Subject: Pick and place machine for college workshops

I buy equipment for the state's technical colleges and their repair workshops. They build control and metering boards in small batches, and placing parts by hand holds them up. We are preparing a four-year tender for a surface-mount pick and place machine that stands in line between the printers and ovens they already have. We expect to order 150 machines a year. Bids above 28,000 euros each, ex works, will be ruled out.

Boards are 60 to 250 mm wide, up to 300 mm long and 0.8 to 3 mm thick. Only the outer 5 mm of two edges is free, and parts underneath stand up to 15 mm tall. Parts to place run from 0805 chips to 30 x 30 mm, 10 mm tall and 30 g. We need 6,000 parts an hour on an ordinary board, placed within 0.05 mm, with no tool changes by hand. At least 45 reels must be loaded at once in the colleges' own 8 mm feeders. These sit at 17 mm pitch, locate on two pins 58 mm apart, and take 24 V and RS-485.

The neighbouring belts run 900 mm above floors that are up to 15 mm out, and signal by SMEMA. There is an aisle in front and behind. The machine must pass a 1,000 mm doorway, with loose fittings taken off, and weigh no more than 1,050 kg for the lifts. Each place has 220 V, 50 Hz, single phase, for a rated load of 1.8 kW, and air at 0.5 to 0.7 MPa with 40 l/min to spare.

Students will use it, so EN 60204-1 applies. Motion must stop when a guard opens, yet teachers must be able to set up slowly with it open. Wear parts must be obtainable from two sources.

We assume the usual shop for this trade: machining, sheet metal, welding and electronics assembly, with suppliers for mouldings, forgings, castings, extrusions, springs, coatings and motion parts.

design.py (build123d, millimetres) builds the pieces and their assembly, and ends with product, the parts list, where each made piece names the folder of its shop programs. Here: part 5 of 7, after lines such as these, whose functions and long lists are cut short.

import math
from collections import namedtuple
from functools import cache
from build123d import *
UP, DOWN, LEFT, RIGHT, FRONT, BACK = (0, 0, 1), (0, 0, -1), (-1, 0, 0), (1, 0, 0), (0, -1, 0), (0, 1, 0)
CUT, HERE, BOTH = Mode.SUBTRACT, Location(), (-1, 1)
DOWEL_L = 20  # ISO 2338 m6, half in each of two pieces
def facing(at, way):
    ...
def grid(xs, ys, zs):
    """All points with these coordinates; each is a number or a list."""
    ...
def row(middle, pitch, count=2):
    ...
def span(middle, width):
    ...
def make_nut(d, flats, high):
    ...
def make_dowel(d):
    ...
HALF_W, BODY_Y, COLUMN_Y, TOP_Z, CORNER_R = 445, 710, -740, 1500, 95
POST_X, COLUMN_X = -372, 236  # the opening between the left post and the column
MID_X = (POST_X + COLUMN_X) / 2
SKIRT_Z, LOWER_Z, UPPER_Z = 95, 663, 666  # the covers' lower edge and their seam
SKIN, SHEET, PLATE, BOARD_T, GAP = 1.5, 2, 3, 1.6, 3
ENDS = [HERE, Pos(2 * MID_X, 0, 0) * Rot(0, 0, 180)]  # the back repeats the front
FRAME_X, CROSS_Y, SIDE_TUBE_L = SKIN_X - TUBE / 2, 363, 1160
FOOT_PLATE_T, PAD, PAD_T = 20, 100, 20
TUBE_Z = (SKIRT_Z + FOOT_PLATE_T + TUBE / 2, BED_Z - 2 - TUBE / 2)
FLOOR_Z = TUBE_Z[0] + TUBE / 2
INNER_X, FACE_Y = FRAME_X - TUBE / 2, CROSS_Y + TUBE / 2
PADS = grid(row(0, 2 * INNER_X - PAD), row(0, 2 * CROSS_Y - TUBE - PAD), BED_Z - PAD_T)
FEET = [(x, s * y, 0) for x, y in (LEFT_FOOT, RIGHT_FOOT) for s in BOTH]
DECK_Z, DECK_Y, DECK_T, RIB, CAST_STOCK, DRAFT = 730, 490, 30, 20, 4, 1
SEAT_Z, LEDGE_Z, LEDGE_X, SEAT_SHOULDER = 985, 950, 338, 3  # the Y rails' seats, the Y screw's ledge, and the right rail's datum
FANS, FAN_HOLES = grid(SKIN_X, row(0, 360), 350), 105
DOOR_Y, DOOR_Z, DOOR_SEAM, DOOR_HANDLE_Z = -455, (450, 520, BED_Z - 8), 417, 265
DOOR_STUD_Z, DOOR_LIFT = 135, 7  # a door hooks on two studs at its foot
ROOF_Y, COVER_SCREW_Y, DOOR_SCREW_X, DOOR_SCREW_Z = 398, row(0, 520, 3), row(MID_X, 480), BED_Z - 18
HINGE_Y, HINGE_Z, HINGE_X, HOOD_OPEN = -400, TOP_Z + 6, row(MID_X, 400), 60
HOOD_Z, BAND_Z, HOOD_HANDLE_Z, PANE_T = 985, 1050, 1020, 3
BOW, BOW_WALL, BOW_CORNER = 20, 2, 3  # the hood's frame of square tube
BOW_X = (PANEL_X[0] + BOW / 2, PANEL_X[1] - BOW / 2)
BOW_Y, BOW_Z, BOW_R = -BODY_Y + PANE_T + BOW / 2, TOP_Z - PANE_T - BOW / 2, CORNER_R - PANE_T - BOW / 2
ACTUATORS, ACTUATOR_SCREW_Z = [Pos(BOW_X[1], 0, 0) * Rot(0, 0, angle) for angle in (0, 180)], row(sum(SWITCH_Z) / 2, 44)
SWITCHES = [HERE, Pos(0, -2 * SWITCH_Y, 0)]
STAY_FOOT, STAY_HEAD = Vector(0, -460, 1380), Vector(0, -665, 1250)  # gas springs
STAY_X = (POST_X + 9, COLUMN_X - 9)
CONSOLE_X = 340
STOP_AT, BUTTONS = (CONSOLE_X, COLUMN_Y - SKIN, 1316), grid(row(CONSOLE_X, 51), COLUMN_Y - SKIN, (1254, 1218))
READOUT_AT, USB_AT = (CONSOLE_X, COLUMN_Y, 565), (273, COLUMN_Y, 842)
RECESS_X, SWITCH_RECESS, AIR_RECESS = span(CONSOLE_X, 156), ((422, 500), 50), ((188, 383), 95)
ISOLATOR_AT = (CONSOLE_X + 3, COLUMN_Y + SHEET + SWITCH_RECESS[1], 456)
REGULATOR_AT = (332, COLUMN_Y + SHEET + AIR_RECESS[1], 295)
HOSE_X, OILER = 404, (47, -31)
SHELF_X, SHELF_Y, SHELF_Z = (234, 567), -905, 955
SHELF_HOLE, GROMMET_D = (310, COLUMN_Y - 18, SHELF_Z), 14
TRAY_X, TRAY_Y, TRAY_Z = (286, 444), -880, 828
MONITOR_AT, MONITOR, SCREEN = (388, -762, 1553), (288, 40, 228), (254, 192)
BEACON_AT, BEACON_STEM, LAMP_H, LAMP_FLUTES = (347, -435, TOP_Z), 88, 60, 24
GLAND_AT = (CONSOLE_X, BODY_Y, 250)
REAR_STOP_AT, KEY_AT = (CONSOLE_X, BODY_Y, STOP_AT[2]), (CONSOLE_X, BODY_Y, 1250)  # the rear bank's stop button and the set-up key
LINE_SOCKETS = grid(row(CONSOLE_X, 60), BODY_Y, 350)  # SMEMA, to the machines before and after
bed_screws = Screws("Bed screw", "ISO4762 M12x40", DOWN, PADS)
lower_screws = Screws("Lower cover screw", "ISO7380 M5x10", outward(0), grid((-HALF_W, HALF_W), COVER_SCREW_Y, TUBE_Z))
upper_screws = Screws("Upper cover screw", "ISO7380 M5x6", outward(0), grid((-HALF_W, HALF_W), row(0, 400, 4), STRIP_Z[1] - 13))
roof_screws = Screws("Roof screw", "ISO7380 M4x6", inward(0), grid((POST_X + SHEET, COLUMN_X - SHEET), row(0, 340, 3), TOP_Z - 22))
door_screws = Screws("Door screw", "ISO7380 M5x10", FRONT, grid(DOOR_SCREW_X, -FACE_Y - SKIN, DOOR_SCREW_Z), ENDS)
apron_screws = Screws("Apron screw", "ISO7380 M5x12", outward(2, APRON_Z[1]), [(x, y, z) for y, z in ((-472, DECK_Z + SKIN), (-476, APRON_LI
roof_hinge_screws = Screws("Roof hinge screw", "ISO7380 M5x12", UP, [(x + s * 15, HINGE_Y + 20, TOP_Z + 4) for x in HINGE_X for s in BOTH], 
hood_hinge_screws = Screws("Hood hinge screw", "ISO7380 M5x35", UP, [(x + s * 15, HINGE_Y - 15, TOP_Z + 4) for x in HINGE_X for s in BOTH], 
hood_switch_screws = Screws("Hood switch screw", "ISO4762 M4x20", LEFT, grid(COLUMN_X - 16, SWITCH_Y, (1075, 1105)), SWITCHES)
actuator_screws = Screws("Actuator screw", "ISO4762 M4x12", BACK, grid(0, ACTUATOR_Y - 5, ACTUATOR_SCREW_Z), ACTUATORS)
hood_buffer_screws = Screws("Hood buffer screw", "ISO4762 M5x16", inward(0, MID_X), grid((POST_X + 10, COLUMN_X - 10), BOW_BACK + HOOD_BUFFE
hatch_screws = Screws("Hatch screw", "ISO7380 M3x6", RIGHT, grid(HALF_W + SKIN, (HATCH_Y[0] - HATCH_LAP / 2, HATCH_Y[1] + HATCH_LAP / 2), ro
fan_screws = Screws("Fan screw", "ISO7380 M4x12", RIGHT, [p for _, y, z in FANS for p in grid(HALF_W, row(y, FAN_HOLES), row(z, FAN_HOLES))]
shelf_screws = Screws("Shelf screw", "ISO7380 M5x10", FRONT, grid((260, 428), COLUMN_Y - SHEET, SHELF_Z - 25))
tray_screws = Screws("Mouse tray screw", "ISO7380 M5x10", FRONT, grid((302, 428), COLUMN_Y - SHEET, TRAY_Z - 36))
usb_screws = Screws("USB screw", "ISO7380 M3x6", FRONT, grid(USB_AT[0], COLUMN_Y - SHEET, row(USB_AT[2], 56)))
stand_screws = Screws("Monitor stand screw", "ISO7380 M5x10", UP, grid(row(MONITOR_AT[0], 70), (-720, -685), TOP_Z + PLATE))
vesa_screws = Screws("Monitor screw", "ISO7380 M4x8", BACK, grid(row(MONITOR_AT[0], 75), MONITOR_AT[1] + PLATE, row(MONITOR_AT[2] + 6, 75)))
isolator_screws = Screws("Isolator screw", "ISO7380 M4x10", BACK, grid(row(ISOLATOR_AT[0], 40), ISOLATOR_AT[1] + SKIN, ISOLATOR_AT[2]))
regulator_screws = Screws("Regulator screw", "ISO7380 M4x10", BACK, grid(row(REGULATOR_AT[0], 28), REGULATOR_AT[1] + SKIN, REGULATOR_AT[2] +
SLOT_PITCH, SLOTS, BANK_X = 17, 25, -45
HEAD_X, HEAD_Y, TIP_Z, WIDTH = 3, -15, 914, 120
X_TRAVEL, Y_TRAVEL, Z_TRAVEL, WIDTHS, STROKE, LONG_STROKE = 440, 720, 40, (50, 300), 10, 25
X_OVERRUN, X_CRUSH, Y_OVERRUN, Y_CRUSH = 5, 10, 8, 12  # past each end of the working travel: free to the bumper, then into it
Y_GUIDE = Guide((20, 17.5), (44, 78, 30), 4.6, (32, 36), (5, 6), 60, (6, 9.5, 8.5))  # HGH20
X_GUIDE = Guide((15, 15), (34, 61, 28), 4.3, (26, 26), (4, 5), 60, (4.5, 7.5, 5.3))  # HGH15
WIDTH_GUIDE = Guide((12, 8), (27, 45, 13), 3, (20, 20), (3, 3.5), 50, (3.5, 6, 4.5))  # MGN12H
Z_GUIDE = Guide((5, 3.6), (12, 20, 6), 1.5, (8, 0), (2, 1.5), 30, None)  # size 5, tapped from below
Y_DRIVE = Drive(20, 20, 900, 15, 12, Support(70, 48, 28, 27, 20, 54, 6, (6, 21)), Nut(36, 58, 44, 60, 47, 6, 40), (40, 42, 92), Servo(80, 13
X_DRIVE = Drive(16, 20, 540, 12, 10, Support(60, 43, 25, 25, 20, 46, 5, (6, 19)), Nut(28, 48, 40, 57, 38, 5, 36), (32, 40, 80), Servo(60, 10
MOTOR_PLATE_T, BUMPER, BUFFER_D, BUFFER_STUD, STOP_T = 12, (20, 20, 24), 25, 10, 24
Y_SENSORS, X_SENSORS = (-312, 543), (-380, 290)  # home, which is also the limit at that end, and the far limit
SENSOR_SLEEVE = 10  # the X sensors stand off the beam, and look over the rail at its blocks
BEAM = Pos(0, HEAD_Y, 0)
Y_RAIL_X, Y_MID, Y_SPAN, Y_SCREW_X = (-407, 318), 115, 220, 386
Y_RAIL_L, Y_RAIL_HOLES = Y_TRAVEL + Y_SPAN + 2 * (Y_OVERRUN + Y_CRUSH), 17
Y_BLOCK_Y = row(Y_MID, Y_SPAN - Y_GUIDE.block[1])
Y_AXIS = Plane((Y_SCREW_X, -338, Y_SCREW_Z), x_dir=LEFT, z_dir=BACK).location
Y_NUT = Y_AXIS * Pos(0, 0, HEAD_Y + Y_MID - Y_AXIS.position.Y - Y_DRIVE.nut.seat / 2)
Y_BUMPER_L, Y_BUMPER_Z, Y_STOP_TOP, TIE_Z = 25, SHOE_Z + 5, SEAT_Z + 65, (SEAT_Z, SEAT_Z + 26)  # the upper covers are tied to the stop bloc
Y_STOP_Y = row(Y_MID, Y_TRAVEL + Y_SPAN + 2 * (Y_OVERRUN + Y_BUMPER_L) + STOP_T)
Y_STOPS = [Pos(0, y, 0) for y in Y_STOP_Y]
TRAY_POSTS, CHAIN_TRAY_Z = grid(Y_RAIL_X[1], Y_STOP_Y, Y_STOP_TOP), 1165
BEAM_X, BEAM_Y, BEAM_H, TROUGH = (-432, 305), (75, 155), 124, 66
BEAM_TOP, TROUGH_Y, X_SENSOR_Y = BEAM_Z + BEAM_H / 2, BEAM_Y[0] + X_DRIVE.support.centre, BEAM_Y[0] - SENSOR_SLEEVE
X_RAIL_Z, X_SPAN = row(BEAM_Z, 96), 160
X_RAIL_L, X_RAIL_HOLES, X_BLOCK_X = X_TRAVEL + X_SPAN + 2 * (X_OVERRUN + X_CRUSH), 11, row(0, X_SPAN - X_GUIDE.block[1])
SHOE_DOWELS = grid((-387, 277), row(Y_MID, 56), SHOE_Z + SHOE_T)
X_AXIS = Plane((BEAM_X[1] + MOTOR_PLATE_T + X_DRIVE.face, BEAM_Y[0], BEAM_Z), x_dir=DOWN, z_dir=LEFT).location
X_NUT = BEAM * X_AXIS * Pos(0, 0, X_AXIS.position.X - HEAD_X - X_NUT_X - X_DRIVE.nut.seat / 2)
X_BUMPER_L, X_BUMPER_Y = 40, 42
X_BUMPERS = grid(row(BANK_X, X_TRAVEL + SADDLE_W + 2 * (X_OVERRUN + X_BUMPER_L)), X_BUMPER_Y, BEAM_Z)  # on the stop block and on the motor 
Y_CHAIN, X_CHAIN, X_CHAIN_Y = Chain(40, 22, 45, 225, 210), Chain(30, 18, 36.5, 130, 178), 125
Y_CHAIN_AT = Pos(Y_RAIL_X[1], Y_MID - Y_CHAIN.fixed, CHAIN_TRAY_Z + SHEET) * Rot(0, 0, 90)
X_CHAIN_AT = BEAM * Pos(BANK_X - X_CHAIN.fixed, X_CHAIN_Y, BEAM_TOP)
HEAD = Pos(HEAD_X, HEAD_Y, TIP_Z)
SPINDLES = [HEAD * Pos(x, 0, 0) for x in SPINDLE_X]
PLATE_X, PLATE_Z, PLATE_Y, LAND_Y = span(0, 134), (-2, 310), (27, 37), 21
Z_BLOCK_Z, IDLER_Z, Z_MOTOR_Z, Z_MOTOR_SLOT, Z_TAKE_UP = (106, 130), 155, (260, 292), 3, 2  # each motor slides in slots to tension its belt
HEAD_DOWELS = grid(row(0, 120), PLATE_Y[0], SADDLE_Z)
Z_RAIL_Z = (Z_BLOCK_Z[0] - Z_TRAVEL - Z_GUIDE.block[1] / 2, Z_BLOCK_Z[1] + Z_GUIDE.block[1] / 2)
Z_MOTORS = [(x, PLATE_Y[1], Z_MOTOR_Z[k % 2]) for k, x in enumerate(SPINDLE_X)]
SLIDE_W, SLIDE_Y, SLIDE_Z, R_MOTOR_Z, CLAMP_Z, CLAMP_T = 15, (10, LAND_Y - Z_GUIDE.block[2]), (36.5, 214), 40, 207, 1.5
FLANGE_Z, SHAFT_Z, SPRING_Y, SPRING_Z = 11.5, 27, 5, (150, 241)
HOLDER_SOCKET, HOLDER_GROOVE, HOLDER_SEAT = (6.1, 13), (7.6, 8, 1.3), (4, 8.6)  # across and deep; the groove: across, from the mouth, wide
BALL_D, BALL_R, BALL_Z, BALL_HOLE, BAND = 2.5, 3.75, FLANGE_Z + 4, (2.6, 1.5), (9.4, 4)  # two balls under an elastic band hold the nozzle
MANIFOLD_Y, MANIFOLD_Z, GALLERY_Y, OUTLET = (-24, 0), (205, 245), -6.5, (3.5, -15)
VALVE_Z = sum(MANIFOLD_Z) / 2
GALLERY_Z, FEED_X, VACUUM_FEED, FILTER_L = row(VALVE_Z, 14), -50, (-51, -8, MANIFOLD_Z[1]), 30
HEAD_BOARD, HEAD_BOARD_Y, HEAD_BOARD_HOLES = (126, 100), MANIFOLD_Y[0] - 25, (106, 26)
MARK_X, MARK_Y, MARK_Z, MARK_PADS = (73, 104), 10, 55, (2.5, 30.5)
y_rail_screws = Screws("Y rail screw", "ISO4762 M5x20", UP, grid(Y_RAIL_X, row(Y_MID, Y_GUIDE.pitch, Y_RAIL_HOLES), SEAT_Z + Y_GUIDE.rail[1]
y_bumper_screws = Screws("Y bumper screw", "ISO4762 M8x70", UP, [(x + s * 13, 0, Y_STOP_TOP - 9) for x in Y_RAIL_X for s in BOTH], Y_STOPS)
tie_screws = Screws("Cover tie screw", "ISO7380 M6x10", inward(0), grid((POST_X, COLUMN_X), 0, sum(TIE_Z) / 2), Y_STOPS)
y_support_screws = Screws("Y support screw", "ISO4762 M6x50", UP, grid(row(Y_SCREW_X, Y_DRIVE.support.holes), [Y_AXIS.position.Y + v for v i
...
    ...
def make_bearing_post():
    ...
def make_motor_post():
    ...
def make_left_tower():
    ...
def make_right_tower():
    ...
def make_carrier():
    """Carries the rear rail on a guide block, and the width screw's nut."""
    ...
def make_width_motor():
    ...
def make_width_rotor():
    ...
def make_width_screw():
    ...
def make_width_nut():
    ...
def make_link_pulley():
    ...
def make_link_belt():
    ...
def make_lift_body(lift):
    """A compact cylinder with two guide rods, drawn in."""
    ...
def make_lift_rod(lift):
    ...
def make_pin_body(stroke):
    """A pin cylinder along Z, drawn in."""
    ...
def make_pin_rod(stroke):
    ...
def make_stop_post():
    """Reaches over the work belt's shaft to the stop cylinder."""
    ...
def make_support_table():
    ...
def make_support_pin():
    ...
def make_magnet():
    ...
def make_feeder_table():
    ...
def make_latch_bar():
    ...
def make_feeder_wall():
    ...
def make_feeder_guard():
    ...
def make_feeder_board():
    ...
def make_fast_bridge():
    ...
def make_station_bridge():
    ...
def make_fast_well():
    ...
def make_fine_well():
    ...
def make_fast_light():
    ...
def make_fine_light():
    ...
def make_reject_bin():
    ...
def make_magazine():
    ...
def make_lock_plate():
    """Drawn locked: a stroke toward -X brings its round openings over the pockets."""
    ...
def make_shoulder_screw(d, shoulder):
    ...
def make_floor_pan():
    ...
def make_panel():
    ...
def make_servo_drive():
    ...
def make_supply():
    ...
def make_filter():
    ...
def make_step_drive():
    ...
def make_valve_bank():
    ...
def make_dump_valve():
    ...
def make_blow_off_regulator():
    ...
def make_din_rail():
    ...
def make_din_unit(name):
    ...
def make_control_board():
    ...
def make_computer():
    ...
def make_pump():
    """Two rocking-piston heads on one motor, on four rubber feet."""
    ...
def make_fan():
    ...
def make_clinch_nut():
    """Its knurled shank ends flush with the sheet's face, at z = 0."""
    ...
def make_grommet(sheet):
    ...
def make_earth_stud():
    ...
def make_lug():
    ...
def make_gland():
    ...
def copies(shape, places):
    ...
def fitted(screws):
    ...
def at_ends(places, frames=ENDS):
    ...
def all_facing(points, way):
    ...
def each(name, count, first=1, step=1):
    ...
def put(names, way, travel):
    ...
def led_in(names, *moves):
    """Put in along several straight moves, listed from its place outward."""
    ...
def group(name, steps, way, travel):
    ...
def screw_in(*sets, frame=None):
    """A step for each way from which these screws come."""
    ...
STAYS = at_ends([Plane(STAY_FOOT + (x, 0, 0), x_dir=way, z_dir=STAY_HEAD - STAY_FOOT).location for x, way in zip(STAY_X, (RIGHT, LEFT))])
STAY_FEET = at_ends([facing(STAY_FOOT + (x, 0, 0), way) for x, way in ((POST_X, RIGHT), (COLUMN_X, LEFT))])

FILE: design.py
CLINCH_NUTS = [place * Pos(0, 0, -under) for places, under in ((at_ends(roof_hinge_screws.places), 4), (STAY_FEET, 0), (shelf_screws.places + tray_screws.places, SHEET), (stand_screws.places, PLATE),
                                                                (at_ends(hood_buffer_screws.places), 10), (EARTHS[:1], 0))
             for place in places]
GROMMETS = [Pos(HOSE_X, REGULATOR_AT[1] - 30, AIR_RECESS[0][1]), *at_ends([facing((BANK_X + FEEDER_INLET[0], BANK_Y[2] + 15, GUARD_HOLE_Z), FRONT)], BANKS)]
HINGES = at_ends([Pos(x, HINGE_Y, HINGE_Z) for x in HINGE_X])
Y_FAR, X_FAR = (axis * Pos(0, 0, drive.length + drive.support.far) for axis, drive in ((Y_AXIS, Y_DRIVE), (BEAM * X_AXIS, X_DRIVE)))
Y_MOTOR, X_MOTOR = Y_AXIS * Pos(0, 0, Y_DRIVE.face), BEAM * X_AXIS * Pos(0, 0, X_DRIVE.face)
Z_DRIVES, Z_IDLERS = [HEAD * facing(p, FRONT) for p in Z_MOTORS], [s * facing((0, PLATE_Y[0], IDLER_Z), FRONT) for s in SPINDLES]
R_DRIVES = [s * facing((0, 0, R_MOTOR_Z), DOWN) for s in SPINDLES]
RAIL_FACES = ((FRONT_RAIL, BACK), (REAR_RAIL, FRONT))
ROLLERS, JOCKEYS, PULLEYS = ([rail * facing((x, 0, z), way) for rail, way in RAIL_FACES for x in xs] for xs, z in ((IDLER_X, ROLLER_Z), (JOCKEY_X, JOCKEY_Z), (HEX_X, HEX_Z)))
STRIPS, LINK_JOCKEY_AT = [rail * Pos(0, way[1] * (LEDGE_W + 0.05 + SKIN / 2), 0) for rail, way in RAIL_FACES], facing(LINK_JOCKEY, BACK)
BELTS = [rail * Pos(0, s * sum(BELT_Y) / 2, 0) for rail, s in ((FRONT_RAIL, 1), (REAR_RAIL, -1))]
WIDTH_BEARINGS = [facing((WIDTH_X[0], POST_Y + POST_T, WIDTH_Z), FRONT), *all_facing(grid(WIDTH_X, TOWER_Y[0], WIDTH_Z), BACK)]
PINS = [Pos(*STOP_PIN_AT) * Rot(0, 0, 90), MAGAZINE * facing((LOCK_X + 41, 0, 15), LEFT)]
SUPPORT_PINS = [(x, PIN_Y + 7 * (-1) ** k, TABLE_Z) for k, x in enumerate(row(-20, 120, 3))]  # set by hand for each board
SPARES = [MAGAZINE * Pos(x, y, z - FLANGE_Z) for x, y, z in POCKETS[:2]]

if __name__ == "__main__":
    assembly = Compound(children=[
        # frame and casting
        *copies(make_side_tube(), [Pos(s * FRAME_X, 0, z) * Rot(0, 0, 90 - 90 * s) for z in TUBE_Z for s in BOTH]),  # Side tube
        *copies(make_floor_tube(), grid(0, row(0, 2 * CROSS_Y), TUBE_Z[0])),  # Floor tube
        *copies(make_top_tube(), grid(0, row(0, 2 * CROSS_Y), TUBE_Z[1])),  # Top tube
        *copies(make_leg(), grid(row(0, 2 * FRAME_X), row(0, 2 * CROSS_Y), FLOOR_Z)),  # Leg
        *copies(make_panel_leg(), [Pos(s * FRAME_X, 0, FLOOR_Z) * Rot(0, 0, 90 - 90 * s) for s in BOTH]),  # Panel leg
        *copies(make_pad(), PADS),  # Pad
        *copies(make_left_foot_plate(), [Pos(x, y, SKIRT_Z + FOOT_PLATE_T / 2) * Rot(180 * (y > 0), 0, 0) for x, y, _ in FEET[:2]]),  # Left foot plate
        *copies(make_right_foot_plate(), [Pos(x, y, SKIRT_Z + FOOT_PLATE_T / 2) * Rot(180 * (y > 0), 0, 0) for x, y, _ in FEET[2:]]),  # Right foot plate
        *copies(make_foot(), FEET),  # Foot
        *copies(make_nut(20, 30, 18), [(x, y, SKIRT_Z - 18) for x, y, _ in FEET]),  # Foot nut
        HERE * make_casting(),  # Casting-1
        # cabinet
        HERE * make_floor_pan(),  # Floor pan-1
        HERE * make_panel(),  # Electrical panel-1
        *copies(make_servo_drive(), all_facing(SERVO_DRIVES, FRONT)),  # Servo drive
        facing(SUPPLIES[0], FRONT) * make_supply(),  # Logic supply-1
        facing(SUPPLIES[1], FRONT) * make_supply(),  # Stepper supply-1
        facing(FILTER_AT, FRONT) * make_filter(),  # Mains filter-1
        facing(STEP_DRIVE_AT, FRONT) * make_step_drive(),  # Stepper drive-1
        facing(VALVES_AT, BACK) * make_valve_bank(),  # Valve bank-1
        facing(DUMP_AT, BACK) * make_dump_valve(),  # Dump valve-1
        facing(BLOW_OFF_AT, BACK) * make_blow_off_regulator(),  # Blow-off regulator-1
        facing(DIN_AT, FRONT) * make_din_rail(),  # DIN rail-1
        facing((DIN_UNITS["Terminals"][0], *DIN_AT[1:]), FRONT) * make_din_unit("Terminals"),  # Terminals-1
        facing((DIN_UNITS["Breaker"][0], *DIN_AT[1:]), FRONT) * make_din_unit("Breaker"),  # Breaker-1
        *copies(make_din_unit("Contactor"), [facing((DIN_UNITS[name][0], *DIN_AT[1:]), FRONT) for name in ("Contactor", "Second contactor")]),  # Contactor
        facing((DIN_UNITS["Safety relay"][0], *DIN_AT[1:]), FRONT) * make_din_unit("Safety relay"),  # Safety relay-1
        facing((DIN_UNITS["Fuses"][0], *DIN_AT[1:]), FRONT) * make_din_unit("Fuses"),  # Fuses-1
        facing((DIN_UNITS["Input module"][0], *DIN_AT[1:]), FRONT) * make_din_unit("Input module"),  # Input module-1
        *copies(make_spacer(10), [Pos(0, 10 + BOARD_T, 0) * p for p in control_screws.places]),  # Control spacer
        facing(CONTROL_AT, FRONT) * make_control_board(),  # Control board-1
        Pos(*COMPUTER_AT) * make_computer(),  # Computer-1
        Pos(*PUMP_AT) * make_pump(),  # Vacuum pump-1
        *copies(make_fan(), all_facing(FANS, LEFT)),  # Fan
        # covers
        HERE * make_left_lower_skin(),  # Left lower skin-1
        HERE * make_right_lower_skin(),  # Right lower skin-1
        HERE * make_hatch(),  # Hatch-1
        *copies(make_post_foot(), [Pos((POST_X - HALF_W) / 2, 0, 0) * Rot(0, 0, a) for a in (0, 180)]),  # Post foot
        *copies(make_post_cheek(), [Pos(POST_X - SHEET / 2, 0, 0) * Rot(0, 0, a) for a in (0, 180)]),  # Post cheek
        HERE * make_column_foot(),  # Column foot-1
        HERE * make_rear_foot(),  # Rear foot-1
        Pos(COLUMN_X + SHEET / 2, 0, 0) * make_column_cheek(),  # Column cheek-1
        Pos(COLUMN_X + SHEET / 2, 0, 0) * Rot(0, 0, 180) * make_rear_cheek(),  # Rear cheek-1
        HERE * make_switch_recess(),  # Switch recess-1
        HERE * make_air_recess(),  # Air recess-1
        *copies(make_seam_strip(), [Rot(0, 0, 180), HERE]),  # Seam strip
        HERE * make_left_upper_skin(),  # Left upper skin-1
        HERE * make_right_upper_skin(),  # Right upper skin-1
        HERE * make_left_arch(),  # Left arch-1
        HERE * make_right_arch(),  # Right arch-1
        *copies(make_post_rim(), [Pos((POST_X - HALF_W) / 2, 0, 0) * Rot(0, 0, a) for a in (180, 0)]),  # Post rim
        HERE * make_column_front(),  # Column front-1
        HERE * make_rear_rim(),  # Rear rim-1
        HERE * make_roof(),  # Roof-1
        *copies(make_door(), ENDS),  # Door
        *copies(make_door_head(), ENDS),  # Door head
        *copies(make_shoulder_screw(4, SKIN + 0.2), at_ends(all_facing(grid(DOOR_SCREW_X, -FACE_Y, DOOR_STUD_Z), FRONT))),  # Door stud
        *copies(make_apron(), ENDS),  # Apron
        *copies(make_handle(), at_ends([Pos(MID_X, DOOR_Y, DOOR_HANDLE_Z)])),  # Door handle
        # hoods
        *copies(make_hood_bow(), at_ends([Pos(x, 0, 0) for x in BOW_X])),  # Hood bow
        *copies(make_hood_bar(), ENDS),  # Hood bar
        *copies(make_hood_rail(), ENDS),  # Hood rail
        *copies(make_hood_lug(), at_ends([Pos(STAY_HEAD + (x + s * (9 + PLATE / 2), 0, 0)) for x, s in zip(STAY_X, (1, -1))])),  # Hood lug
        *copies(make_hood_pane(), ENDS),  # Hood pane
        *copies(make_handle(), at_ends([Pos(MID_X, BOW_Y - BOW / 2 - SKIN, HOOD_HANDLE_Z)])),  # Hood handle
        *copies(make_roof_leaf(), HINGES),  # Roof leaf
        *copies(make_nut(5, 8, 4.7), at_ends([facing((place.position.X, place.position.Y, BOW_Z - BOW / 2), DOWN) for place in hood_hinge_screws.places])),  # Hood nut
        *copies(make_hood_leaf(), HINGES),  # Hood leaf
        *copies(make_stay_tube(), STAYS),  # Gas spring tube
        *copies(make_stay_rod(), STAYS),  # Gas spring rod
        *copies(make_stay_stud(), STAY_FEET),  # Foot stud
        *copies(make_stay_stud(), at_ends([facing(STAY_HEAD + (x - 9 * way[0], 0, 0), way) for x, way in zip(STAY_X, (LEFT, RIGHT))])),  # Hood stud
        *copies(make_hood_switch(), SWITCHES),  # Hood switch
        *copies(make_actuator(), ACTUATORS),  # Hood actuator
        *copies(make_hood_buffer(), at_ends(hood_buffer_screws.places)),  # Hood buffer
        # the operator's side
        HERE * make_button_plate(),  # Button plate-1
        *copies(make_stop_body(), [facing(STOP_AT, FRONT), facing(REAR_STOP_AT, BACK)]),  # Stop button
        *copies(make_stop_head(), [facing(STOP_AT, FRONT), facing(REAR_STOP_AT, BACK)]),  # Stop mushroom
        facing(KEY_AT, BACK) * make_key_switch(),  # Key switch-1
        *copies(make_line_socket(), all_facing(LINE_SOCKETS, BACK)),  # Line socket
        *copies(make_button_body(), all_facing(BUTTONS, FRONT)),  # Button
        facing(BUTTONS[0], FRONT) * make_button_cap(),  # Start cap-1
        facing(BUTTONS[1], FRONT) * make_button_cap(),  # Reset cap-1
        facing(BUTTONS[2], FRONT) * make_button_cap(),  # Halt cap-1
        facing(BUTTONS[3], FRONT) * make_button_cap(),  # Light cap-1
        *copies(make_nut(19, 24, 4), all_facing([(x, COLUMN_Y + SHEET, z) for x, _, z in BUTTONS], BACK)),  # Button nut
        *copies(make_nut(22, 28, 5), [facing((CONSOLE_X, COLUMN_Y + SHEET, STOP_AT[2]), BACK), Pos(0, 0, -SHEET) * facing(BEACON_AT, DOWN), *[Pos(0, -SHEET, 0) * facing(at, FRONT) for at in (GLAND_AT, *LINE_SOCKETS, REAR_STOP_AT, KEY_AT)]]),  # Panel nut
        *copies(make_clinch_nut(), CLINCH_NUTS),  # Clinch nut
        *copies(make_grommet(SKIN), GROMMETS),  # Grommet
        Pos(*SHELF_HOLE) * make_grommet(SHEET),  # Shelf grommet-1
        *copies(make_earth_stud(), [facing(*stud) for stud in EARTH_STUDS.values()]),  # Earth stud
        *copies(make_ring(5.3, 10, 0.6), EARTHS),  # Earth lock washer
        *copies(make_lug(), [place * Pos(0, 0, 0.6) for place in EARTHS]),  # Earth lug
        *copies(make_nut(5, 8, 4.7), [place * Pos(0, 0, 1.4) for place in EARTHS[2:]]),  # Earth nut
        facing(GLAND_AT, BACK) * make_gland(),  # Gland-1
        facing(READOUT_AT, FRONT) * make_readout(),  # Readout-1
        facing(READOUT_AT, FRONT) * make_readout_window(),  # Readout window-1
        facing(ISOLATOR_AT, FRONT) * make_isolator(),  # Isolator-1
        facing(ISOLATOR_AT, FRONT) * make_isolator_knob(),  # Isolator knob-1
        Pos(*REGULATOR_AT) * make_regulator(),  # Regulator-1
        Pos(*REGULATOR_AT) * make_gauge_face(),  # Gauge face-1
        Pos(*REGULATOR_AT) * make_gauge_hand(),  # Gauge hand-1
        Pos(*REGULATOR_AT) * make_filter_bowl(),  # Filter bowl-1
        Pos(*REGULATOR_AT) * make_oil_bowl(),  # Oil bowl-1
        Pos(*REGULATOR_AT) * make_sight_dome(),  # Sight dome-1
        Pos(*REGULATOR_AT) * make_air_coupling(),  # Air coupling-1
        Pos(*REGULATOR_AT) * make_air_elbow(),  # Air elbow-1
        facing(USB_AT, FRONT) * make_usb_panel(),  # USB panel-1
        *copies(make_usb_plug(), [facing(USB_AT, FRONT) * Pos(0, y, 0) for y in (0, 15)]),  # USB plug
        HERE * make_shelf(),  # Shelf-1
        HERE * make_shelf_bracket(),  # Shelf bracket-1
        HERE * make_mouse_tray(),  # Mouse tray-1
        HERE * make_tray_bracket(),  # Tray bracket-1
        Pos(sum(SHELF_X) / 2, SHELF_Y + 5, SHELF_Z + SHEET) * make_keyboard(),  # Keyboard-1
        Pos(sum(TRAY_X) / 2, TRAY_Y + 70, TRAY_Z) * make_mouse_pad(),  # Mouse pad-1
        Pos(378, TRAY_Y + 68, TRAY_Z + 4) * make_mouse(),  # Mouse-1
        HERE * make_monitor_stand(),  # Monitor stand-1
        Pos(*MONITOR_AT) * make_monitor(),  # Monitor-1
        Pos(*MONITOR_AT) * make_screen(),  # Screen-1
        Pos(*MONITOR_AT) * make_monitor_plug(),  # Monitor plug-1
        Pos(*BEACON_AT) * make_beacon_base(),  # Beacon-1
        Pos(*BEACON_AT) * Pos(0, 0, BEACON_STEM) * make_beacon_lamp(),  # Green lamp-1
        Pos(*BEACON_AT) * Pos(0, 0, BEACON_STEM + LAMP_H) * make_beacon_lamp(),  # Amber lamp-1
        Pos(*BEACON_AT) * Pos(0, 0, BEACON_STEM + 2 * LAMP_H) * make_beacon_lamp(),  # Red lamp-1
        Pos(*BEACON_AT) * Pos(0, 0, BEACON_STEM + 3 * LAMP_H) * make_beacon_cap(),  # Beacon cap-1
        # Y axis
        *copies(make_rail(Y_GUIDE, Y_RAIL_L, Y_RAIL_HOLES), [Pos(x, Y_MID, SEAT_Z) * Rot(0, 0, 90) for x in Y_RAIL_X]),  # Y rail

        *copies(make_block(Y_GUIDE), [BEAM * Pos(*p) * Rot(0, 0, 90) for p in grid(Y_RAIL_X, Y_BLOCK_Y, SEAT_Z)]),  # Y block
        *copies(make_left_stop(), Y_STOPS),  # Left stop block
        *copies(make_right_stop(), Y_STOPS),  # Right stop block
        *copies(make_buffer(Y_BUMPER_L), [facing((x, y + way[1] * STOP_T / 2, Y_BUMPER_Z), way) for x in Y_RAIL_X for y, way in zip(Y_STOP_Y, (BACK, FRONT))]),  # Y bumper
        Y_AXIS * make_ball_screw(Y_DRIVE),  # Y ball screw-1
        Y_NUT * make_ball_nut(Y_DRIVE),  # Y ball nut-1
        Y_AXIS * make_support(Y_DRIVE, True),  # Y fixed support-1
        Y_AXIS * make_support_ring(Y_DRIVE, True),  # Y fixed rings-1
        Y_FAR * make_support(Y_DRIVE, False),  # Y far support-1
        Y_FAR * make_support_ring(Y_DRIVE, False),  # Y far ring-1
        Y_AXIS * make_coupling(Y_DRIVE),  # Y coupling-1
        Y_MOTOR * make_servo(Y_DRIVE),  # Y motor-1
        Y_MOTOR * make_servo_rotor(Y_DRIVE),  # Y rotor-1
        HERE * make_y_motor_bracket(),  # Y motor bracket-1
        Y_NUT * make_y_nut_housing(),  # Y nut housing-1
        *copies(make_sensor(), [Pos(Y_SCREW_X, Y_SENSORS[0], LEDGE_Z), BEAM * facing((X_SENSORS[0], X_SENSOR_Y, X_RAIL_Z[1]), FRONT) * Rot(0, 0, -90), Pos(*WIDTH_HOME) * Rot(0, 0, 90)]),  # Home sensor
        *copies(make_sensor(), [Pos(Y_SCREW_X, Y_SENSORS[1], LEDGE_Z) * Rot(0, 0, 180), BEAM * facing((X_SENSORS[1], X_SENSOR_Y, X_RAIL_Z[1]), FRONT) * Rot(0, 0, 90)]),  # Limit sensor
        *copies(make_ring(3.2, 6, SENSOR_SLEEVE), [BEAM * p * Pos(0, 0, -14 - SENSOR_SLEEVE) for p in x_home_screws.places]),  # Sensor sleeve
        *copies(make_tray_post(), TRAY_POSTS),  # Tray post
        HERE * make_chain_tray(),  # Chain tray-1
        Y_CHAIN_AT * make_chain(Y_CHAIN),  # Y chain-1
        BEAM * make_chain_arm(),  # Chain arm-1
        # X axis
        BEAM * make_left_shoe(),  # Left shoe-1
        BEAM * make_right_shoe(),  # Right shoe-1
        BEAM * make_beam(),  # Beam-1
        *copies(make_dowel(10), [BEAM * Pos(x, y, z - DOWEL_L / 2) for x, y, z in SHOE_DOWELS]),  # Shoe dowel
        *copies(make_rail(X_GUIDE, X_RAIL_L, X_RAIL_HOLES), [BEAM * facing((BANK_X, BEAM_Y[0], z), FRONT) for z in X_RAIL_Z]),  # X rail
        *copies(make_block(X_GUIDE), [BEAM * facing((HEAD_X + x, BEAM_Y[0], z), FRONT) for z in X_RAIL_Z for x in X_BLOCK_X]),  # X block
        BEAM * make_x_stop(),  # X stop block-1
        *copies(make_buffer(X_BUMPER_L), [BEAM * facing(p, way) for p, way in zip(X_BUMPERS, (RIGHT, LEFT))]),  # X bumper
        BEAM * X_AXIS * make_ball_screw(X_DRIVE),  # X ball screw-1
        X_NUT * make_ball_nut(X_DRIVE),  # X ball nut-1
        BEAM * X_AXIS * make_support(X_DRIVE, True),  # X fixed support-1
        BEAM * X_AXIS * make_support_ring(X_DRIVE, True),  # X fixed rings-1
        X_FAR * make_support(X_DRIVE, False),  # X far support-1
        X_FAR * make_support_ring(X_DRIVE, False),  # X far ring-1
        BEAM * X_AXIS * make_coupling(X_DRIVE),  # X coupling-1
        X_MOTOR * make_servo(X_DRIVE),  # X motor-1
        X_MOTOR * make_servo_rotor(X_DRIVE),  # X rotor-1
        BEAM * make_x_motor_plate(),  # X motor plate-1
        X_NUT * make_x_nut_housing(),  # X nut housing-1
        X_CHAIN_AT * make_chain(X_CHAIN),  # X chain-1
        # head
        HEAD * make_saddle(),  # Saddle-1
        HEAD * make_head_plate(),  # Head plate-1
        *copies(make_dowel(6), [HEAD * facing(p, BACK) for p in HEAD_DOWELS]),  # Head dowel
        *copies(make_rail(Z_GUIDE, Z_RAIL_Z[1] - Z_RAIL_Z[0], 3), [s * facing((0, LAND_Y, sum(Z_RAIL_Z) / 2), FRONT) * Rot(0, 0, 90) for s in SPINDLES]),  # Z rail
        *copies(make_block(Z_GUIDE), [s * facing((0, LAND_Y, z), FRONT) * Rot(0, 0, 90) for s in SPINDLES for z in Z_BLOCK_Z]),  # Z block
        *copies(make_stepper(28, 56, 22, 23, 2.5, 4), Z_DRIVES),  # Z motor
        *copies(make_stepper_rotor(28, 56, 20), Z_DRIVES),  # Z rotor
        *copies(make_z_pulley(), Z_DRIVES),  # Z pulley
        *copies(make_idler_stud(3, 9.3, 2), Z_IDLERS),  # Z idler stud
        *copies(make_z_idler(), Z_IDLERS),  # Z idler
        *copies(make_z_belt(Z_MOTOR_Z[0]), SPINDLES[::2]),  # Short Z belt
        *copies(make_z_belt(Z_MOTOR_Z[1]), SPINDLES[1::2]),  # Long Z belt
        *copies(make_slide(), SPINDLES),  # Slide
        *copies(make_belt_clamp(), SPINDLES),  # Belt clamp
        *copies(make_r_motor(), R_DRIVES),  # R motor
        *copies(make_r_rotor(), R_DRIVES),  # R shaft
        *copies(make_swivel(), [s * Pos(0, 0, R_MOTOR_Z + 42) for s in SPINDLES]),  # Swivel
        *copies(make_holder(), SPINDLES),  # Holder
        *copies(make_o_ring(), [s * Pos(0, 0, FLANGE_Z + HOLDER_GROOVE[1] + HOLDER_GROOVE[2] / 2) for s in SPINDLES]),  # Holder ring
        *copies(make_ball(), [s * Pos(0, side * BALL_R, BALL_Z) for s in SPINDLES for side in BOTH]),  # Holder ball
        *copies(make_ring(BAND[0], BAND[0] + 2, BAND[1] - 0.2), [s * Pos(0, 0, BALL_Z - BAND[1] / 2 + 0.1) for s in SPINDLES]),  # Holder band
        *copies(make_nozzle(), SPINDLES),  # Nozzle
        SPARES[0] * make_nozzle(2.4),  # Wide nozzle-1
        SPARES[1] * make_nozzle(5.6),  # Cup nozzle-1
        *copies(make_spring_post(), at_ends([facing((0, SLIDE_Y[0], SPRING_Z[0]), FRONT), facing((0, MANIFOLD_Y[1], SPRING_Z[1]), BACK)], SPINDLES)),  # Spring post
        *copies(make_z_spring(), [s * Pos(0, SPRING_Y, SPRING_Z[0] + 1.2) for s in SPINDLES]),  # Z spring
        HEAD * make_manifold(),  # Manifold-1
        *copies(make_valve(), SPINDLES),  # Valve
        *copies(make_vacuum_filter(), [s * facing((*OUTLET, MANIFOLD_Z[0]), DOWN) for s in SPINDLES]),  # Vacuum filter
        HEAD * facing((FEED_X, GALLERY_Y, MANIFOLD_Z[0]), DOWN) * make_fitting(),  # Fitting-1
        HEAD * Pos(*VACUUM_FEED) * make_vacuum_fitting(),  # Vacuum fitting-1
        *copies(make_vacuum_sensor(), [s * Pos(*OUTLET, MANIFOLD_Z[1]) for s in SPINDLES]),  # Vacuum sensor
        *copies(make_spacer(25), [HEAD * Pos(0, 25 + BOARD_T, 0) * p for p in head_board_screws.places]),  # Head spacer
        HEAD * facing((0, HEAD_BOARD_Y, VALVE_Z), FRONT) * make_head_board(),  # Head board-1
        HEAD * make_left_camera_mount(),  # Left camera mount-1
        HEAD * make_right_camera_mount(),  # Right camera mount-1
        *copies(make_camera(22), [HEAD * Pos(s * sum(MARK_X) / 2, MARK_Y, MARK_Z) for s in BOTH]),  # Mark camera
        *copies(make_ring(13, 23.9, 6), [HEAD * Pos(s * sum(MARK_X) / 2, MARK_Y, PLATE_Z[0] + 6) for s in BOTH]),  # Ring light
        HEAD * make_head_cover(),  # Head cover-1
        HEAD * make_chain_plate(),  # Chain plate-1
        # conveyor
        FRONT_RAIL * make_front_rail(),  # Front rail-1
        REAR_RAIL * make_rear_rail(),  # Rear rail-1
        *copies(make_guide_strip(), [rail * Pos(0, 0, KEEPER_Z - GUIDE_T / 2) * Rot(angle, 0, 0) for rail, angle in ((FRONT_RAIL, 0), (REAR_RAIL, 180))]),  # Guide strip
        *copies(make_clamp_strip(), STRIPS),  # Clamp strip
        *copies(make_shoulder_screw(3, SKIN + 0.1), [rail * facing((x, way[1] * LEDGE_W, z), way) for rail, way in RAIL_FACES for x, z in STRIP_SCREWS]),  # Strip screw
        *copies(make_keeper(), at_ends([Pos(x, 0, KEEPER_Z) for x in KEEPER_X], keeper_screws.frames)),  # Keeper
        *copies(make_lead_in(), at_ends([Pos(x, 0, KEEPER_Z) for x in LEAD_IN_X], keeper_screws.frames)),  # Lead-in strip
        *copies(make_idler_stud(4, 5.8, 1.6), ROLLERS),  # Idler stud
        *copies(make_belt_idler(), ROLLERS),  # Idler
        *copies(make_idler_stud(4, 5.8, 1.6, 16), JOCKEYS),  # Jockey stud
        *copies(make_belt_idler(), JOCKEYS),  # Jockey
        *copies(make_ring(4.3, 9, 0.8), [p * Pos(0, 0, -RAIL_T - 0.8) for p in JOCKEYS]),  # Jockey washer
        *copies(make_nut(4, 7, 3.2), [p * Pos(0, 0, -RAIL_T - 4) for p in JOCKEYS]),  # Jockey nut
        *copies(make_belt_pulley(), PULLEYS),  # Belt pulley
        *copies(make_ring(18, 24, 5), [p * Pos(0, 0, -5) for p in PULLEYS]),  # Pulley outer ring
        *copies(make_ring(15, 17.9, 5), [p * Pos(0, 0, -5) for p in PULLEYS]),  # Pulley inner ring
        *copies(make_conveyor_belt("Entry"), BELTS),  # Entry belt
        *copies(make_conveyor_belt("Work"), BELTS),  # Work belt
        *copies(make_conveyor_belt("Exit"), BELTS),  # Exit belt
        *copies(make_hex_shaft(), all_facing(grid(HEX_X, TOWER_Y[0] - 1, HEX_Z), FRONT)),  # Hexagon shaft
        *copies(make_stepper(42, 40, 22, 31, 3, 5), all_facing(grid(HEX_X, TOWER_Y[1], HEX_Z), FRONT)),  # Belt motor
        *copies(make_stepper_rotor(42, 40, 24), all_facing(grid(HEX_X, TOWER_Y[1], HEX_Z), FRONT)),  # Belt rotor
        *copies(make_sensor(EYE_L), [FRONT_RAIL * facing((x, 0, EYE_Z), BACK) * Rot(0, 0, 180) for x in EYE_X]),  # Board sensor
        HERE * make_bearing_post(),  # Bearing post-1
        HERE * make_motor_post(),  # Motor post-1
        HERE * make_left_tower(),  # Left tower-1
        HERE * make_right_tower(),  # Right tower-1
        *copies(make_carrier(), CARRIERS),  # Carrier
        *copies(make_rail(WIDTH_GUIDE, WIDTH_RAIL_Y[1] - WIDTH_RAIL_Y[0], 6), [Pos(x, sum(WIDTH_RAIL_Y) / 2, DECK_Z) * Rot(0, 0, 90) for x in WIDTH_X]),  # Width rail
        *copies(make_block(WIDTH_GUIDE), [c * Pos(0, CARRIER_Y, DECK_Z) * Rot(0, 0, 90) for c in CARRIERS]),  # Width block
        *copies(make_bumper(), WIDTH_BUMPERS),  # Width bumper
        facing((WIDTH_X[1], POST_Y, WIDTH_Z), BACK) * make_width_motor(),  # Width motor-1
        facing((WIDTH_X[1], POST_Y, WIDTH_Z), BACK) * make_width_rotor(),  # Width rotor-1
        CARRIERS[1] * facing((0, RAIL_T, WIDTH_Z), BACK) * make_width_nut(),  # Right nut-1
        facing((WIDTH_X[0], POST_Y, WIDTH_Z), BACK) * make_width_screw(),  # Width screw-1
        CARRIERS[0] * facing((0, RAIL_T, WIDTH_Z), BACK) * make_width_nut(),  # Left nut-1
        *copies(make_ring(11.6, 19, 6), WIDTH_BEARINGS),  # Screw outer ring
        *copies(make_ring(8, 11.5, 6), WIDTH_BEARINGS),  # Screw inner ring
        *copies(make_link_pulley(), all_facing(grid(WIDTH_X, TOWER_Y[1], WIDTH_Z), BACK)),  # Link pulley
        HERE * make_link_belt(),  # Link belt-1
        LINK_JOCKEY_AT * make_idler_stud(3, 9.3, 2, 16),  # Link jockey stud-1
        LINK_JOCKEY_AT * make_z_idler(),  # Link jockey-1
        LINK_JOCKEY_AT * Pos(0, 0, -POST_T - 0.5) * make_ring(3.2, 7, 0.5),  # Link jockey washer-1
        LINK_JOCKEY_AT * Pos(0, 0, -POST_T - 2.9) * make_nut(3, 5.5, 2.4),  # Link jockey nut-1
        TABLE_AT * make_lift_body(SUPPORT_LIFT),  # Support cylinder-1
        TABLE_AT * make_lift_rod(SUPPORT_LIFT),  # Support rod-1
        HERE * make_support_table(),  # Support table-1
        *copies(make_support_pin(), SUPPORT_PINS),  # Support pin
        *copies(make_magnet(), SUPPORT_PINS),  # Pin magnet
        HERE * make_stop_post(),  # Stop post-1
        PINS[0] * make_pin_body(LONG_STROKE),  # Stop cylinder-1
        PINS[0] * make_pin_rod(LONG_STROKE),  # Stop rod-1
        # feeder banks and stations
        *copies(make_feeder_table(), BANKS),  # Feeder table
        *copies(make_dowel(10), at_ends([Pos(x, y, z - DOWEL_L / 2) for x, y, z in TABLE_DOWELS], BANKS)),  # Table dowel
        *copies(make_latch_bar(), BANKS),  # Latch bar
        *copies(make_feeder_wall(), BANKS),  # Feeder wall
        *copies(make_feeder_guard(), BANKS),  # Feeder guard
        *copies(make_spacer(6), at_ends(all_facing(grid(FEEDER_HOLE_X, BANK_Y[2], SOCKET_Z), BACK), BANKS)),  # Feeder spacer
        *copies(make_feeder_board(), at_ends([facing((BANK_X, BANK_Y[2] + 6 + BOARD_T, SOCKET_Z), FRONT)], BANKS)),  # Feeder board
        HERE * make_fast_bridge(),  # Fast bridge-1
        HERE * make_station_bridge(),  # Station bridge-1
        HERE * make_fast_well(),  # Fast well-1
        HERE * make_fine_well(),  # Fine well-1
        *copies(make_camera(16), all_facing(grid(row(FAST_AT[0], SLOT_PITCH, 6), *FAST_AT[1:]), DOWN)),  # Fast camera
        facing(FINE_AT, DOWN) * make_camera(24),  # Fine camera-1
        Pos(*FAST_AT) * Pos(0, 0, WELL_FLOOR) * make_fast_light(),  # Fast light-1
        Pos(*FINE_AT) * Pos(0, 0, WELL_FLOOR) * make_fine_light(),  # Fine light-1
        HERE * make_reject_bin(),  # Reject bin-1
        LIFT_AT * make_lift_body(MAGAZINE_LIFT),  # Lift cylinder-1
        LIFT_AT * make_lift_rod(MAGAZINE_LIFT),  # Lift rod-1
        MAGAZINE * make_magazine(),  # Magazine-1
        PINS[1] * make_pin_body(STROKE),  # Pin cylinder-1
        PINS[1] * make_pin_rod(STROKE),  # Pin rod-1
        MAGAZINE * make_lock_plate(),  # Lock plate-1
        *copies(make_shoulder_screw(3, LOCK_T + 0.2), [MAGAZINE * Pos(x, 0, MAGAZINE_H) for x in row(0, 102)]),  # Shoulder screw
        # screws
        *fitted(bed_screws),  # Bed screw
        *fitted(lower_screws),  # Lower cover screw
        *fitted(upper_screws),  # Upper cover screw
        *fitted(roof_screws),  # Roof screw
        *fitted(door_screws),  # Door screw
        *fitted(apron_screws),  # Apron screw
        *fitted(roof_hinge_screws),  # Roof hinge screw
        *fitted(hood_hinge_screws),  # Hood hinge screw
        *fitted(hood_switch_screws),  # Hood switch screw
        *fitted(actuator_screws),  # Actuator screw
        *fitted(hood_buffer_screws),  # Hood buffer screw
        *fitted(hatch_screws),  # Hatch screw
        *fitted(fan_screws),  # Fan screw
        *fitted(shelf_screws),  # Shelf screw
        *fitted(tray_screws),  # Mouse tray screw
        *fitted(usb_screws),  # USB screw
        *fitted(stand_screws),  # Monitor stand screw
        *fitted(vesa_screws),  # Monitor screw
        *fitted(isolator_screws),  # Isolator screw
        *fitted(regulator_screws),  # Regulator screw
        *fitted(y_rail_screws),  # Y rail screw
        *fitted(y_bumper_screws),  # Y bumper screw
        *fitted(tie_screws),  # Cover tie screw
        *fitted(y_support_screws),  # Y support screw
        *fitted(y_bracket_screws),  # Y bracket screw
        *fitted(y_motor_screws),  # Y motor screw
        *fitted(y_nut_screws),  # Y nut screw
        *fitted(y_block_screws),  # Y block screw
        *fitted(y_housing_screws),  # Y nut housing screw
        *fitted(shoe_screws),  # Shoe screw
        *fitted(chain_tray_screws),  # Chain tray screw
        *fitted(chain_arm_screws),  # Chain arm screw
        *fitted(y_chain_screws),  # Y chain screw
        *fitted(y_chain_end_screws),  # Y chain end screw
        *fitted(y_home_screws),  # Y home screw
        *fitted(x_rail_screws),  # X rail screw
        *fitted(x_bumper_screws),  # X bumper screw
        *fitted(x_support_screws),  # X support screw
        *fitted(x_plate_screws),  # X motor plate screw
        *fitted(x_motor_screws),  # X motor screw
        *fitted(x_nut_screws),  # X nut screw
        *fitted(x_chain_screws),  # X chain screw
        *fitted(x_home_screws),  # X home screw
        *fitted(x_block_screws),  # X block screw
        *fitted(x_housing_screws),  # X nut housing screw
        *fitted(head_screws),  # Head screw
        *fitted(manifold_screws),  # Manifold screw
        *fitted(gallery_plugs),  # Gallery plug
        *fitted(mark_screws),  # Camera mount screw
        *fitted(head_cover_screws),  # Head cover screw
        *fitted(head_board_screws),  # Head board screw

        *fitted(chain_plate_screws),  # Chain plate screw
        *fitted(x_chain_end_screws),  # X chain end screw
        *fitted(z_motor_screws),  # Z motor screw
        *fitted(z_pulley_screws),  # Z pulley screw
        *fitted(z_rail_screws),  # Z rail screw
        *fitted(z_block_screws),  # Z block screw
        *fitted(clamp_screws),  # Belt clamp screw
        *fitted(r_motor_screws),  # R motor screw
        *fitted(holder_screws),  # Holder screw
        *fitted(valve_screws),  # Valve screw
        *fitted(keeper_screws),  # Keeper screw
        *fitted(guide_screws),  # Guide strip screw
        *fitted(eye_screws),  # Board sensor screw
        *fitted(pulley_screws),  # Pulley screw
        *fitted(hex_screws),  # Shaft screw
        *fitted(belt_motor_screws),  # Belt motor screw
        *fitted(width_motor_screws),  # Width motor screw
        *fitted(post_screws),  # Post screw
        *fitted(tower_screws),  # Tower screw
        *fitted(front_rail_screws),  # Front rail screw
        *fitted(rear_rail_screws),  # Rear rail screw
        *fitted(carrier_screws),  # Carrier screw
        *fitted(width_nut_screws),  # Width nut screw
        *fitted(width_rail_screws),  # Width rail screw
        *fitted(width_bumper_screws),  # Width bumper screw
        *fitted(width_home_screws),  # Width home screw
        *fitted(link_screws),  # Link pulley screw
        *fitted(support_lift_screws),  # Support cylinder screw
        *fitted(support_screws),  # Support table screw
        *fitted(stop_post_screws),  # Stop post screw
        *fitted(stop_screws),  # Stop cylinder screw
        *fitted(table_screws),  # Feeder table screw
        *fitted(wall_screws),  # Feeder wall screw
        *fitted(latch_screws),  # Latch bar screw
        *fitted(guard_screws),  # Guard screw
        *fitted(feeder_board_screws),  # Feeder board screw
        *fitted(bridge_screws),  # Bridge screw
        *fitted(well_screws),  # Camera well screw
        *fitted(fast_light_screws),  # Fast light screw
        *fitted(fine_light_screws),  # Fine light screw
        *fitted(bin_screws),  # Bin screw
        *fitted(magazine_lift_screws),  # Magazine cylinder screw
        *fitted(magazine_screws),  # Magazine screw
        *fitted(lock_screws),  # Lock cylinder screw
        *fitted(lock_plate_screws),  # Lock plate screw
        *fitted(floor_screws),  # Floor screw
        *fitted(panel_screws),  # Panel screw
        *fitted(unit_screws),  # Unit screw
        *fitted(valves_screws),  # Valve bank screw
        *fitted(air_unit_screws),  # Air unit screw
        *fitted(control_screws),  # Control board screw
        *fitted(earth_screws),  # Earth screw
        *fitted(deck_earth_screws),  # Deck earth screw
        *fitted(computer_screws),  # Computer screw
        *fitted(pump_screws),  # Pump screw
    ])

    SIX, SIDES, BELT_NAMES = range(1, 7), {0: "front", 1: "rear"}, [name.lower() for name in SECTIONS]
    Y_RANGE, X_RANGE = [v - HEAD_Y for v in span(0, Y_TRAVEL + 2 * Y_OVERRUN)], [v - HEAD_X for v in span(BANK_X, X_TRAVEL + 2 * X_OVERRUN)]
    WIDTH_RANGE = [v - WIDTH for v in WIDTHS]
    SHEET_NUTS = [("Roof-1", DOWN, each("Clinch nut", 8)), ("Left arch-1", LEFT, each("Clinch nut", 2, 9, 3) + each("Clinch nut", 2, 21, 3)), ("Right arch-1", RIGHT, each("Clinch nut", 2, 10) + each("Clinch nut", 2, 22)),
                   ("Column front-1", BACK, each("Clinch nut", 4, 13)), ("Column front-1", DOWN, each("Clinch nut", 4, 17)), ("Electrical panel-1", BACK, ["Clinch nut-25"])]
    DIN_NAMES = ["Terminals-1", "Breaker-1", *each("Contactor", 2), "Safety relay-1", "Fuses-1", "Input module-1"]

    def hinge(name, on, place, **more):
        return {"name": name, "type": "hinge", "on": on, "moves": name, "at": place.position, "axis": Plane(place).z_dir, **more}

    def slide(name, on, moves, place, axis, travel, **more):
        return {"name": name, "type": "slide", "on": on, "moves": moves, "at": place.position, "axis": axis, "range": list(travel), **more}

    def stops(joint, travel, low, high):
        return [{"joint": joint, "at": at, "between": pair} for at, pair in zip(travel, (low, high))]

    def drive(joint, by, rated, peak, speed):
        return {"joint": joint, "by": by, "rated": rated, "peak": peak, "speed": speed}

    def over(x, y):
        return {"X": x - HEAD_X, "Y": y - HEAD_Y}

    def dip(spindles, depth, **also):
        return [{"move": {**{f"Z{n}": z for n in spindles}, **also}, "seconds": 0.22} for z in (-depth, 0)]

    def joined(how, *pairs):
        return [[a, b, how] for first, second in pairs for a in ([first] if isinstance(first, str) else first) for b in ([second] if isinstance(second, str) else second)]

    def paired(how, first, second):
        return [[a, b, how] for a, b in zip(first, second)]

    def with_nuts(sheet, way, travel=30, also=()):
        return group(sheet, [{"put": [sheet]}, *[put(nuts, side, 10) for on, side, nuts in SHEET_NUTS if on == sheet], *also], way, travel)

    def earthing(piece):
        n, way = list(EARTH_STUDS).index(piece) + 1, EARTH_STUDS[piece][1]
        return [put(name, way, 15) for name in (f"Earth stud-{n}", f"Earth lock washer-{n + 2}", f"Earth lug-{n + 2}", f"Earth nut-{n}")]

    def screw_drive(axis, along, back, nut_screws):
        """A ball screw with its nut's housing and both supports, built on the bench."""
        return [{"put": [f"{axis} ball screw-1", f"{axis} ball nut-1"]}, put(f"{axis} nut housing-1", along, 700), *screw_in(nut_screws),
                put([f"{axis} fixed support-1", f"{axis} fixed rings-1"], back, 80), put([f"{axis} far support-1", f"{axis} far ring-1"], along, 40)]

    def conveyor_rail_steps(k, rail, inner):
        steps = [{"put": [rail]}]
        for n in range(3 * k + 1, 3 * k + 4):
            steps += [put([f"Pulley outer ring-{n}", f"Pulley inner ring-{n}"], inner, 20), put(f"Belt pulley-{n}", inner, 20)]
        steps += [put([f"Idler stud-{n}", f"Idler-{n}"], inner, 20) for n in range(6 * k + 1, 6 * k + 7)]
        for n in range(3 * k + 1, 3 * k + 4):
            steps += [put([f"Jockey stud-{n}", f"Jockey-{n}"], inner, 30), *[put(f"Jockey {part}-{n}", (FRONT, BACK)[k], 10) for part in ("washer", "nut")]]
        steps += [{"put": [f"{name} belt-{k + 1}" for name in SECTIONS], "in_place": "wound"}, put(f"Clamp strip-{k + 1}", inner, 20), put(each("Strip screw", 3, 3 * k + 1), inner, 15), put(f"Guide strip-{k + 1}", UP, 10)]
        return steps + [put(each("Keeper", 5, 5 * k + 1) + each("Lead-in strip", 2, 2 * k + 1), UP, 10), *screw_in(keeper_screws, guide_screws, frame=k)]

    def spindle_steps(n):
        """One spindle goes on after its left neighbour, so that a key reaches the belt clamp from the right."""
        k = n - 1
        bench = [{"put": [f"Slide-{n}"]}, put([f"R motor-{n}", f"R shaft-{n}"], UP, 20), *screw_in(r_motor_screws, frame=k), put(f"Swivel-{n}", UP, 12), put(f"Spring post-{2 * n - 1}", FRONT, 10),
                 *group(f"holder {n}", [{"put": [f"Holder-{n}"]}, put(f"Holder ring-{n}", DOWN, 14), put(f"Nozzle-{n}", DOWN, 20), put(f"Holder ball-{2 * n - 1}", FRONT, 6), put(f"Holder ball-{2 * n}", BACK, 6),
                                        {"put": [f"Holder band-{n}"], "in_place": "wound"}], DOWN, 15), *screw_in(holder_screws, frame=k)]
        return [{"put": [f"{('Short', 'Long')[k % 2]} Z belt-{k // 2 + 1}"], "in_place": "wound"}, *group(f"spindle {n}", bench, FRONT, 40), *screw_in(z_block_screws, frame=k),
                put(f"Belt clamp-{n}", FRONT, 30), *screw_in(clamp_screws, frame=k)]

    def bank_steps(k):
        n = k + 1
        bench = [{"put": [f"Feeder table-{n}"]}, put([f"Feeder wall-{n}", f"Latch bar-{n}"], UP, 20), *screw_in(wall_screws, latch_screws, frame=k), put(each("Feeder spacer", 6, 6 * k + 1), (BACK, FRONT)[k], 15),
                 put(f"Feeder board-{n}", (BACK, FRONT)[k], 15), *screw_in(feeder_board_screws, frame=k),
                 *group(f"guard {n}", [{"put": [f"Feeder guard-{n}"]}, put(f"Grommet-{n + 1}", (FRONT, BACK)[k], 10)], (BACK, FRONT)[k], 30), *screw_in(guard_screws, frame=k)]
        return [put(each("Table dowel", 2, 2 * k + 1), UP, 30), *group(f"{SIDES[k]} bank", bench, UP, 300), *screw_in(table_screws, frame=k)]

    def hood_steps(k):
        n, out, back, pair = k + 1, (FRONT, BACK)[k], (BACK, FRONT)[k], (2 * k + 1, 2 * k + 2)
        left, right = (LEFT, RIGHT)[k], (RIGHT, LEFT)[k]
        bench = [{"put": [f"Hood bar-{n}"]}, put(f"Hood bow-{pair[0]}", left, 30), put(f"Hood bow-{pair[1]}", right, 30), put(f"Hood rail-{n}", out, 40), put([f"Hood lug-{m}" for m in pair], back, 30),
                 put(f"Hood pane-{n}", (0, out[1], 1), 30), put(f"Hood handle-{n}", out, 30), *[put([f"Roof leaf-{m}", f"Hood leaf-{m}"], UP, 20) for m in pair], *screw_in(hood_hinge_screws, frame=k),
                 put(each("Hood nut", 4, 4 * k + 1), DOWN, 15), put(f"Hood actuator-{n}", back, 20), *screw_in(actuator_screws, frame=k)]
        for m, way in zip(pair, (left, right)):
            bench += [put([f"Gas spring tube-{m}", f"Gas spring rod-{m}"], way, 30), put(f"Hood stud-{m}", way, 20)]
        return [*group(f"{SIDES[k]} hood", bench, UP, 560), *screw_in(roof_hinge_screws, frame=k),
                *[led_in(f"Foot stud-{m}", (way[0] * 40, 0, 0), (0, 0, -450), (0, out[1] * 400, 0)) for m, way in zip(pair, (right, left))]]

    def door_steps(k):
        n, out = k + 1, (FRONT, BACK)[k]
        bench = [{"put": [f"Door-{n}"]}, put(f"Door head-{n}", UP, 20), *earthing(f"Door-{n}"), put(f"Door handle-{n}", out, 30)]
        return [{"group": f"{SIDES[k]} door", "steps": bench}, led_in(f"@{SIDES[k]} door", (0, 0, DOOR_LIFT), (0, out[1] * 20, 0), (0, 0, -2 * DOOR_LIFT), (0, out[1] * 340, 0))]

    frame_steps = [
        {"put": each("Side tube", 2)}, put(each("Floor tube", 2), UP, 80), put([*each("Left foot plate", 2), *each("Right foot plate", 2)], DOWN, 30), put([*each("Leg", 4), *each("Panel leg", 2)], UP, 80),
        put(each("Side tube", 2, 3), UP, 80), put(each("Top tube", 2), UP, 80), put(each("Pad", 4), UP, 60), *earthing("Top tube-1"), put(each("Door stud", 2), FRONT, 15), put(each("Door stud", 2, 3), BACK, 15),
        *[step for n in range(1, 5) for step in group(f"foot {n}", [{"put": [f"Foot-{n}"]}, put(f"Foot nut-{n}", UP, 90)], DOWN, 70)]]
    cabinet_steps = [
        {"group": "floor", "steps": [{"put": ["Floor pan-1"]}, put(["Vacuum pump-1", "Computer-1"], UP, 30), *screw_in(pump_screws, computer_screws)]},
        led_in("@floor", (0, 0, 20), (0, -850, 0)), *[led_in(each("Floor screw", 2, k + 1, 2), (0, 0, 25), (0, s * 300, 0)) for k, s in enumerate(BOTH)],
        *group("panel", [{"put": ["Electrical panel-1"]}, put("Clinch nut-25", BACK, 10), put([*each("Servo drive", 2), "Logic supply-1", "Stepper supply-1", "Mains filter-1", "Stepper drive-1", "DIN rail-1", *each("Control spacer", 6)], FRONT, 30), put("Earth lock washer-1", FRONT, 10), put("Earth lug-1", FRONT, 10),
                          *screw_in(unit_screws, earth_screws),
                         put(DIN_NAMES, FRONT, 30), put("Control board-1", FRONT, 30), *screw_in(control_screws), put(["Valve bank-1", "Dump valve-1", "Blow-off regulator-1"], BACK, 30), *screw_in(valves_screws, air_unit_screws)], UP, 420),
        *screw_in(panel_screws)]
